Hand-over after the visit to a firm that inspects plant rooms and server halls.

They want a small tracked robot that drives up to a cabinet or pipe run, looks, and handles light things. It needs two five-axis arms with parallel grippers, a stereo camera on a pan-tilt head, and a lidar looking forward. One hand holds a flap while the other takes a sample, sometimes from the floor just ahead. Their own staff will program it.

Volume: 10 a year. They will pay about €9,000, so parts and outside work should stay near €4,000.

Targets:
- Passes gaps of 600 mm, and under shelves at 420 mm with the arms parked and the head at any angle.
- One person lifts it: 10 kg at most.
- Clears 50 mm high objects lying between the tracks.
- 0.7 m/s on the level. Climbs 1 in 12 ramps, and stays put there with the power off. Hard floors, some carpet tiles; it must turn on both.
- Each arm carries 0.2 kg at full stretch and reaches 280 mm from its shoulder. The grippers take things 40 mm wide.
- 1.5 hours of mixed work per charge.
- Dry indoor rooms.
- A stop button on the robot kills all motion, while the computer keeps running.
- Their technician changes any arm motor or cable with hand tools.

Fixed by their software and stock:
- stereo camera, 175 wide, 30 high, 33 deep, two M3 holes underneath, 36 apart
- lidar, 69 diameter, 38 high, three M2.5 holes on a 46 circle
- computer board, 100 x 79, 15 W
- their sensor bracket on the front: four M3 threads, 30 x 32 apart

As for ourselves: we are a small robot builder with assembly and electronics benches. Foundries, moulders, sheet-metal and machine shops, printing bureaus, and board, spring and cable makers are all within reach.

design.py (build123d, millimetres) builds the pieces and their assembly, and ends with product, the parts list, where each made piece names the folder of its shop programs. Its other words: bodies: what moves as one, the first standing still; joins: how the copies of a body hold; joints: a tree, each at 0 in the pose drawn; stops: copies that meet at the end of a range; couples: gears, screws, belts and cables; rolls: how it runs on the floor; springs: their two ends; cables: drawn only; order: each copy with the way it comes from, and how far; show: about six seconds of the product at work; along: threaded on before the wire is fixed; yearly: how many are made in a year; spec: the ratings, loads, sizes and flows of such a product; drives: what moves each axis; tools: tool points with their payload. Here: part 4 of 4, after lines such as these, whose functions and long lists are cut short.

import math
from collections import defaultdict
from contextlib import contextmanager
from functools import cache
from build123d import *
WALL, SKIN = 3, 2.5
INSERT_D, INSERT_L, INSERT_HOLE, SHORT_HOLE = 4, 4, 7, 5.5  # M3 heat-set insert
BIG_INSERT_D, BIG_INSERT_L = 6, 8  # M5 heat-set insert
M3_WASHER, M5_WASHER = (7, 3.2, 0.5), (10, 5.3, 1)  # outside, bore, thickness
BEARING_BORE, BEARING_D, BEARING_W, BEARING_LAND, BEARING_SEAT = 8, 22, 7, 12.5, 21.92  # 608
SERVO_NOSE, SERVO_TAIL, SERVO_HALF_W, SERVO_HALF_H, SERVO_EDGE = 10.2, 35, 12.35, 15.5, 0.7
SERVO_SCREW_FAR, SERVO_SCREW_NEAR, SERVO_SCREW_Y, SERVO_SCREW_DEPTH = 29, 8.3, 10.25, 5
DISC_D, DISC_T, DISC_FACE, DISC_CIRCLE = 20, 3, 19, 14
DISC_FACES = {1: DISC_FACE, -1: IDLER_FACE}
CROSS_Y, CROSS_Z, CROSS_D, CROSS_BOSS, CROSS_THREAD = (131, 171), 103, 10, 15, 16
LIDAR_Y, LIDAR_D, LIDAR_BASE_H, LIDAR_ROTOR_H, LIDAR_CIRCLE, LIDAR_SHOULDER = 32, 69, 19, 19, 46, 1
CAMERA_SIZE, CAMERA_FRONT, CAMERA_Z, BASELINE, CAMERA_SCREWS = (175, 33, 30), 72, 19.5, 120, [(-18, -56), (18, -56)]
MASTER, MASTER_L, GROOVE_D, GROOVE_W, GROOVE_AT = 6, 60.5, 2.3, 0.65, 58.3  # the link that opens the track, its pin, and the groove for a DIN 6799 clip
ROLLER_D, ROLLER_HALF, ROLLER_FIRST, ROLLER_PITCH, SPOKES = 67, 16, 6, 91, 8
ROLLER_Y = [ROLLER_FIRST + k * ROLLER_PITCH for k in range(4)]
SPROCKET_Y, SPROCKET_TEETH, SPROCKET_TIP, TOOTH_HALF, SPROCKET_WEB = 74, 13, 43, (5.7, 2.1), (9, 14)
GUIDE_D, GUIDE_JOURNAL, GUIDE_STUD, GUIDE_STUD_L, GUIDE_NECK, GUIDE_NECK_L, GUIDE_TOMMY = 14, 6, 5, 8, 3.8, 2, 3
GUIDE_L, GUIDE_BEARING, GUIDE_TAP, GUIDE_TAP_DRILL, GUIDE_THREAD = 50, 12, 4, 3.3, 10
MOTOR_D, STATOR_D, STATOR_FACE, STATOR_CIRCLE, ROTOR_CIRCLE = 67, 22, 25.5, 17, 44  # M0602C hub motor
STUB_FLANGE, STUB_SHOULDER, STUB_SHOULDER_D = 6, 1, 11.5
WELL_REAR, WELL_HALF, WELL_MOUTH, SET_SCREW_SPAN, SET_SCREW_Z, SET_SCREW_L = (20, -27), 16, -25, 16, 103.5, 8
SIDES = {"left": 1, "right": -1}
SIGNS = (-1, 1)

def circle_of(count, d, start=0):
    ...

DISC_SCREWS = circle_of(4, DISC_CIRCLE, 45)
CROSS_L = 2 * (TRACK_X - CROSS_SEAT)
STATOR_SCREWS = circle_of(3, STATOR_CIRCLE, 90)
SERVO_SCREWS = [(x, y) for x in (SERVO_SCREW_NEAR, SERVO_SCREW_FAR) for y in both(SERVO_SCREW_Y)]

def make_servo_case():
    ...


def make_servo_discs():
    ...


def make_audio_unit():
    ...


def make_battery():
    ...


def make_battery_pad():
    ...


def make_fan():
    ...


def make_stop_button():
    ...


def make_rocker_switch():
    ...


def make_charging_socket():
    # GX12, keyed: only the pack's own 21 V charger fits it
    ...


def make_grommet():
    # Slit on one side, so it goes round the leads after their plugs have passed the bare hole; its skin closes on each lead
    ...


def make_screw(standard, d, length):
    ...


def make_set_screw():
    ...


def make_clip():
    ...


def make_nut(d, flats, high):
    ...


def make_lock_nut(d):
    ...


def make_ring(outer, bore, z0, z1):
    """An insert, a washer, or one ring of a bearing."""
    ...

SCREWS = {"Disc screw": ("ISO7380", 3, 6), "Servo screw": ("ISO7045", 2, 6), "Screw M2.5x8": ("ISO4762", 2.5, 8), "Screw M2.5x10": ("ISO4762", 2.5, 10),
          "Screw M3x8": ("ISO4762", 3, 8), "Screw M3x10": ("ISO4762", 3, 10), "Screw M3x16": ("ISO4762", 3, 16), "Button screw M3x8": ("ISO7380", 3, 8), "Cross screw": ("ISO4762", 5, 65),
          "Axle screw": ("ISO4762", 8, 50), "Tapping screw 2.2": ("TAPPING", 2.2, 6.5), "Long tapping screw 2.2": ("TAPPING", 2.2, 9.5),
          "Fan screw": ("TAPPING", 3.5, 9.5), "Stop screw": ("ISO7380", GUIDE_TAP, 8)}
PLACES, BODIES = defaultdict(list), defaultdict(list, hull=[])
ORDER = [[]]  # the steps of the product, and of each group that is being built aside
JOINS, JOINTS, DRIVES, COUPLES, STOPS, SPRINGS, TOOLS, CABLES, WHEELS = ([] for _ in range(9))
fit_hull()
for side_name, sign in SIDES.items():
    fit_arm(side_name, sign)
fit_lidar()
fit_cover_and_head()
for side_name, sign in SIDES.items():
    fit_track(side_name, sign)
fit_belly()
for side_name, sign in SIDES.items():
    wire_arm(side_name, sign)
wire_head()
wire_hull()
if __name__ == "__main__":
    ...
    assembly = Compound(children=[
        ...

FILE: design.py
        *[at * make_audio_unit() for at in PLACES["Audio unit"]],  # Audio unit
        *[at * make_fan() for at in PLACES["Fan"]],  # Fan
        *[at * make_battery() for at in PLACES["Battery"]],  # Battery
        *[at * make_battery_pad() for at in PLACES["Battery pad"]],  # Battery pad
        *[at * make_stop_button() for at in PLACES["Stop button"]],  # Stop button
        *[at * make_charging_socket() for at in PLACES["Charging socket"]],  # Charging socket
        *[at * make_rocker_switch() for at in PLACES["Main switch"]],  # Main switch
        *[at * make_grommet() for at in PLACES["Grommet"]],  # Grommet
        *[at * make_servo_case() for at in PLACES["Fork servo case"]],  # Fork servo case
        *[at * make_servo_case() for at in PLACES["End servo case"]],  # End servo case
        *[at * make_servo_case() for at in PLACES["Strong servo case"]],  # Strong servo case
        *[at * make_servo_discs() for at in PLACES["Strong servo discs"]],  # Strong servo discs
        *[at * make_ring(BEARING_D, BEARING_LAND + 0.06, 0, BEARING_W) for at in PLACES["Bearing outer ring"]],  # Bearing outer ring
        *[at * make_ring(BEARING_LAND, BEARING_BORE, 0, BEARING_W) for at in PLACES["Bearing inner ring"]],  # Bearing inner ring
        *[at * make_ring(INSERT_D, 3, -INSERT_L, 0) for at in PLACES["Insert M3"]],  # Insert M3
        *[at * make_ring(BIG_INSERT_D, GUIDE_STUD, -BIG_INSERT_L, 0) for at in PLACES["Insert M5"]],  # Insert M5
        *[at * make_lock_nut(8) for at in PLACES["Axle nut"]],  # Axle nut
        *[at * make_lock_nut(3) for at in PLACES["Collar nut"]],  # Collar nut
        *[at * make_nut(12, 18, 6) for at in PLACES["Socket nut"]],  # Socket nut
        *[at * make_nut(22, 26, 5) for at in PLACES["Stop button nut"]],  # Stop button nut
        *[at * make_screw(*SCREWS["Disc screw"]) for at in PLACES["Disc screw"]],  # Disc screw
        *[at * make_screw(*SCREWS["Servo screw"]) for at in PLACES["Servo screw"]],  # Servo screw
        *[at * make_screw(*SCREWS["Screw M2.5x8"]) for at in PLACES["Screw M2.5x8"]],  # Screw M2.5x8
        *[at * make_screw(*SCREWS["Screw M2.5x10"]) for at in PLACES["Screw M2.5x10"]],  # Screw M2.5x10
        *[at * make_screw(*SCREWS["Screw M3x8"]) for at in PLACES["Screw M3x8"]],  # Screw M3x8
        *[at * make_screw(*SCREWS["Screw M3x10"]) for at in PLACES["Screw M3x10"]],  # Screw M3x10
        *[at * make_screw(*SCREWS["Screw M3x16"]) for at in PLACES["Screw M3x16"]],  # Screw M3x16
        *[at * make_screw(*SCREWS["Button screw M3x8"]) for at in PLACES["Button screw M3x8"]],  # Button screw M3x8
        *[at * make_screw(*SCREWS["Cross screw"]) for at in PLACES["Cross screw"]],  # Cross screw
        *[at * make_screw(*SCREWS["Axle screw"]) for at in PLACES["Axle screw"]],  # Axle screw
        *[at * make_screw(*SCREWS["Tapping screw 2.2"]) for at in PLACES["Tapping screw 2.2"]],  # Tapping screw 2.2
        *[at * make_screw(*SCREWS["Long tapping screw 2.2"]) for at in PLACES["Long tapping screw 2.2"]],  # Long tapping screw 2.2
        *[at * make_screw(*SCREWS["Fan screw"]) for at in PLACES["Fan screw"]],  # Fan screw
        *[at * make_screw(*SCREWS["Stop screw"]) for at in PLACES["Stop screw"]],  # Stop screw
        *[at * make_set_screw() for at in PLACES["Set screw"]],  # Set screw
        *[at * make_ring(*M3_WASHER[:2], 0, M3_WASHER[2]) for at in PLACES["Washer M3"]],  # Washer M3
        *[at * make_ring(*M5_WASHER[:2], 0, M5_WASHER[2]) for at in PLACES["Washer M5"]],  # Washer M5
        *[at * make_clip() for at in PLACES["Pin clip"]],  # Pin clip
    ])


def made(name, material, finish, **more):
    return {name: {"folder": name.lower().replace(" ", "_"), "material": material, "finish": finish, **more}}


def printed(finish, *names):
    return {name: made(name, "PA12", finish)[name] for name in names}


def unit(name, material, finish, grams, threads=()):
    return {"bought": name, "material": material, "finish": finish, "grams": grams, **({"threads": list(threads)} if threads else {})}


def tapped(d, pitch, spots, depth, male=False):
    """Threads from each spot, depth along z."""
    return [{"male": male, "d": d, "pitch": pitch, "from": [x, y, z], "to": [x, y, z + depth]} for x, y, z in spots]


def disc_threads(faces):
    return [thread for s in faces for thread in tapped(3, 0.5, [(x, y, s * DISC_FACES[s]) for x, y in DISC_SCREWS], -s * DISC_T)]


GREY, DARK, BLACK, ANODISED = "#59626b plastic", "#3d4349 plastic", "#25282c plastic", "#3d4349 anodised"
FORK_SERVO, END_SERVO = "STS3215 bus servo 12 V 1.0 N m rated, with driven and idler disc", "STS3215 bus servo 12 V 1.0 N m rated, with one disc"
# At full stretch with its load an arm asks 1.37 N m of its shoulder, and 0.95 of its elbow. Both get this type
STRONG_SERVO = "STS3250 bus servo 12 V 1.57 N m rated, 4.9 N m at stall, with driven and idler disc"
HUB_MOTOR, LIDAR = "M0602C direct-drive hub motor 18 V 0.55 N m with driver and encoder, RS-485", "turning lidar scanner 69 x 38, 5 V 2 W with motor, USB"
CASE_THREADS = [thread for s in SIGNS for thread in tapped(2, 0.4, [(x, y, s * SERVO_HALF_H) for x, y in SERVO_SCREWS], -s * SERVO_SCREW_DEPTH)]
ARM_PIECES = [f"{side.title()} {link}" for side in SIDES for link in ("shoulder block", "upper arm", "forearm", "wrist")]
DRIVE_UP = 250
ROLLERS_TURN = {f"{side} roller {k}": math.degrees(2 * DRIVE_UP / ROLLER_D) for side in SIDES for k in range(1, len(ROLLER_Y))}

product = {
    "name": "Tracked robot with two arms",
    "yearly": 10,
    "pieces": {
        **printed(GREY, "Hull", "Left wing", "Right wing", "Nose plate", "Belly tray", "Battery clamp", "Centre cover", "Lidar plate", "Neck", "Pan bracket", "Tilt yoke", "Hood"),
        **printed(DARK, "Left side plate", "Right side plate", "Spring cap", "Sprocket", "Roller", "Track link", "Master link", *ARM_PIECES, "Palm", "Gripper frame", "Pinion", "Finger", "Camera stalk"),
        **printed(BLACK, "Bezel"),
        **made("Link pin", "stainless steel 304", "blackened steel"),
        **made("Master pin", "stainless steel 304", "blackened steel"),
        **made("Axle bush", "aluminium 6061-T6", "aluminium"),
        **made("Roller spacer", "aluminium 6061-T6", "aluminium"),
        **made("Plate spacer", "aluminium 6061-T6", "aluminium"),
        **made("Cross rod", "aluminium 6061-T6", "aluminium", threads=[t for s in SIGNS for t in tapped(5, 0.8, [(0, 0, s * CROSS_L / 2)], -s * CROSS_THREAD)]),
        **made("Guide rod", "aluminium 6061-T6", ANODISED,
               threads=tapped(GUIDE_STUD, 0.8, [(0, 0, -GUIDE_NECK_L)], GUIDE_NECK_L - GUIDE_STUD_L, male=True) + tapped(GUIDE_TAP, 0.7, [(0, 0, GUIDE_L)], -GUIDE_THREAD)),
        **made("Stub axle", "stainless steel 303", "stainless steel", threads=tapped(2.5, 0.45, [(x, y, 0) for x, y in STATOR_SCREWS], STUB_FLANGE)),
        **made("Spring", "spring steel", "blackened steel"),
        **made("Power board", "FR4", "green plastic"),
        "Fork servo case": unit(FORK_SERVO, "PA6-GF30", DARK, 50, CASE_THREADS),
        "Servo discs": unit(FORK_SERVO, "aluminium", ANODISED, 7, disc_threads(SIGNS)),
        "End servo case": unit(END_SERVO, "PA6-GF30", DARK, 50, CASE_THREADS),
        "Servo horn": unit(END_SERVO, "aluminium", ANODISED, 5, disc_threads((1,))),
        "Strong servo case": unit(STRONG_SERVO, "aluminium", ANODISED, 68, CASE_THREADS),
        "Strong servo discs": unit(STRONG_SERVO, "aluminium", ANODISED, 7, disc_threads(SIGNS)),
        "Motor stator": unit(HUB_MOTOR, "steel", "blackened steel", 160, tapped(2.5, 0.45, [(x, y, -STATOR_FACE) for x, y in STATOR_SCREWS], 6)),
        "Motor rotor": unit(HUB_MOTOR, "aluminium", "black paint", 140, tapped(3, 0.5, [(x, y, SPROCKET_WEB[0]) for x, y in circle_of(3, ROTOR_CIRCLE)], -6)),
        "Lidar base": unit(LIDAR, "ABS", DARK, 100, tapped(2.5, 0.45, [(x, y, 0) for x, y in circle_of(3, LIDAR_CIRCLE, -90)], 6)),
        "Lidar rotor": unit(LIDAR, "ABS", DARK, 55),
        "Stereo camera": unit("ZED 2 stereo camera 5 V 2 W, USB 3", "aluminium", "#12161a paint", 166, tapped(3, 0.5, [(x, y, CAMERA_Z - CAMERA_SIZE[2] / 2) for x, y in CAMERA_SCREWS], 6)),
        "Wrist camera": unit("USB board camera 32 x 32, 5 V 1 W", "FR4", BLACK, 10),
        "Computer": unit("Jetson Orin Nano computer 12 V 15 W with heat sink, fan and wireless card", "FR4", BLACK, 175),
        "Converter": unit("step-down converter module 12 V 15 A, limited at 20 A peak, for 14 to 36 V in", "FR4", "aluminium", 75),
        "Audio unit": unit("USB speaker and microphone module 5 V 2 W", "ABS", BLACK, 20),
        "Battery": unit("lithium-ion battery pack 5S2P 18 V 10 Ah 25 A with protection board and thermistor", "PVC", "blue plastic", 780),
        "Battery pad": unit("self-adhesive foam pad 15 x 20 x 3", "foam", "black rubber", 0.2),
        "Fan": unit("fan 30 x 30 x 10, 24 V 1.2 W", "PBT-GF30", BLACK, 8),
        "Stop button": unit("emergency stop switch 22 mm, latching, 24 V 3 A", "PA6", GREY, 35, tapped(22, 1, [(0, 0, 0)], -14, male=True)),
        "Stop button nut": unit("panel nut M22x1", "PA6", BLACK, 2, tapped(22, 1, [(0, 0, 0)], 5)),
        "Grommet": unit(f"slit membrane grommet M20 for a {WALL} mm wall", "rubber EPDM", "black rubber", 1.2),
        "Main switch": {"bought": "SWITCH rocker"},
        "Charging socket": unit("GX12 keyed panel socket, 2 pins, 5 A", "zinc", "chrome", 6, tapped(12, 1, [(0, 0, 0)], -10, male=True)),
        "Socket nut": {"bought": "ISO4035 M12x1"},
        "Set screw": {"bought": f"ISO4026 M3x{SET_SCREW_L}", "finish": "blackened steel"},
        "Washer M3": {"bought": "ISO7089 M3"},
        "Washer M5": {"bought": "ISO7089 M5", "finish": "blackened steel"},
        "Pin clip": {"bought": f"DIN6799 {GROOVE_D}"},
        "Bearing outer ring": {"bought": "BEARING 608"},
        "Bearing inner ring": {"bought": "BEARING 608"},
        "Insert M3": {"bought": f"INSERT M3x{INSERT_L}"},
        "Insert M5": {"bought": f"INSERT M5x{BIG_INSERT_L}"},
        "Axle nut": {"bought": "ISO7040 M8", "finish": "blackened steel"},
        "Collar nut": {"bought": "ISO10511 M3", "finish": "blackened steel"},
        **{name: {"bought": f"{standard} {'' if standard == 'TAPPING' else 'M'}{d}x{length}", "finish": "blackened steel"} for name, (standard, d, length) in SCREWS.items()},
    },
    "bodies": dict(BODIES),
    "joins": JOINS,
    "joints": JOINTS,
    "stops": STOPS,
    "couples": COUPLES,
    "springs": SPRINGS,
    "drives": DRIVES,
    "tools": TOOLS,

    # Rails
    #   18 V, 21 A peak: battery -> power board J1 (XT60) -> 25 A fuse F1, and back through shunt R20. The charging socket (J13, 21 V 2.5 A) feeds it through fuse F8 and blocking diode D3.
    #   18 V switched, 2 A: F2, 5 A -> main switch (J2) -> converter 1 (J4), the cover's fan (J14), the 3.3 V regulator, and through the stop button (J3) the relay's coil.
    #   18 V drives, 20 A peak: transistor Q1 and relay K1, 30 A, in series -> both hub motors (J10, J11; 2.7 A each at stall; F3, F4), converter 2 (J5), and a 5 V regulator for the lidar (J15, 0.4 A; F5).
    #     Both are open at switch-on, after the stop button, and 0.2 s after the computer's last heartbeat; only an arming pulse from the computer closes them.
    #   12 V servos, 15 A, 20 A peak: converter 2 -> J6 -> sixteen leads (J21 to J36), each on its own slow 3 A fuse (F21 to F36): two to each shoulder (4.2 A at stall),
    #     and one to every other servo (2.7 A, or 2.5 A at the elbow's torque limit). All fourteen at their rated torque draw 14.6 A. A servo cuts itself out after 2 s at stall.
    #   12 V computer, 2 A: converter 1 -> computer. 5 V, 2 A: its USB sockets -> stereo camera, wrist cameras, audio unit. The lidar's USB lead carries only data.
    # Signals (J12, to the computer's 40-pin header)
    #   Each servo holds its driver and encoder: UART -> open-drain buffer U1 with a 390 ohm pull-up -> the third wire of its lead -> buffer U9 -> UART.
    #   Each hub motor holds its driver and encoder: I2C -> UART U4 -> RS-485 driver U2 -> TVS array D4, at the sockets -> two wires of its four-core lead.
    #   Buffer U6 tells the computer whether the stop button is released, and whether the drives' rail is live. The computer sends the heartbeat and the arming pulse.
    #   Gauge U10 gives it the pack's voltage and current over I2C: it warns by its speaker at 16.5 V, and folds the arms, parks and shuts down at 15.5 V.
    "cables": CABLES,
    "rolls": {"along": [0, -1, 0], "wheels": WHEELS},
    "order": ORDER[0],
    "show": [
        {"move": {"roll": DRIVE_UP, **ROLLERS_TURN, "left elbow": -5, "left shoulder": 40, "left wrist pitch": -15, "lidar": 720}, "seconds": 1.5},
        {"move": {"right shoulder": 125, "right elbow": 95, "right wrist pitch": 0, "right yaw": -20, "pan": -50, "tilt": 16, "left wrist roll": -110, "left yaw": 25, "lidar": 1440}, "seconds": 1.6},
        {"move": {"right grip": 75, "left grip": 95, "lidar": 1800}, "seconds": 0.7},
        {"move": {"right shoulder": 70, "right elbow": 70, "right wrist pitch": 20, "right wrist roll": 90, "right yaw": -5, "left elbow": 60, "left shoulder": 100, "left yaw": -10,
                  "pan": -35, "tilt": -15, "lidar": 2520}, "seconds": 1.5},
        {"move": {"right grip": 0, "left grip": 0, "pan": 15, "lidar": 2880}, "seconds": 0.8},
    ],
    "spec": {"grams": 8600,
             "volts": 18, "watts": 60, "run_hours": 3},
}
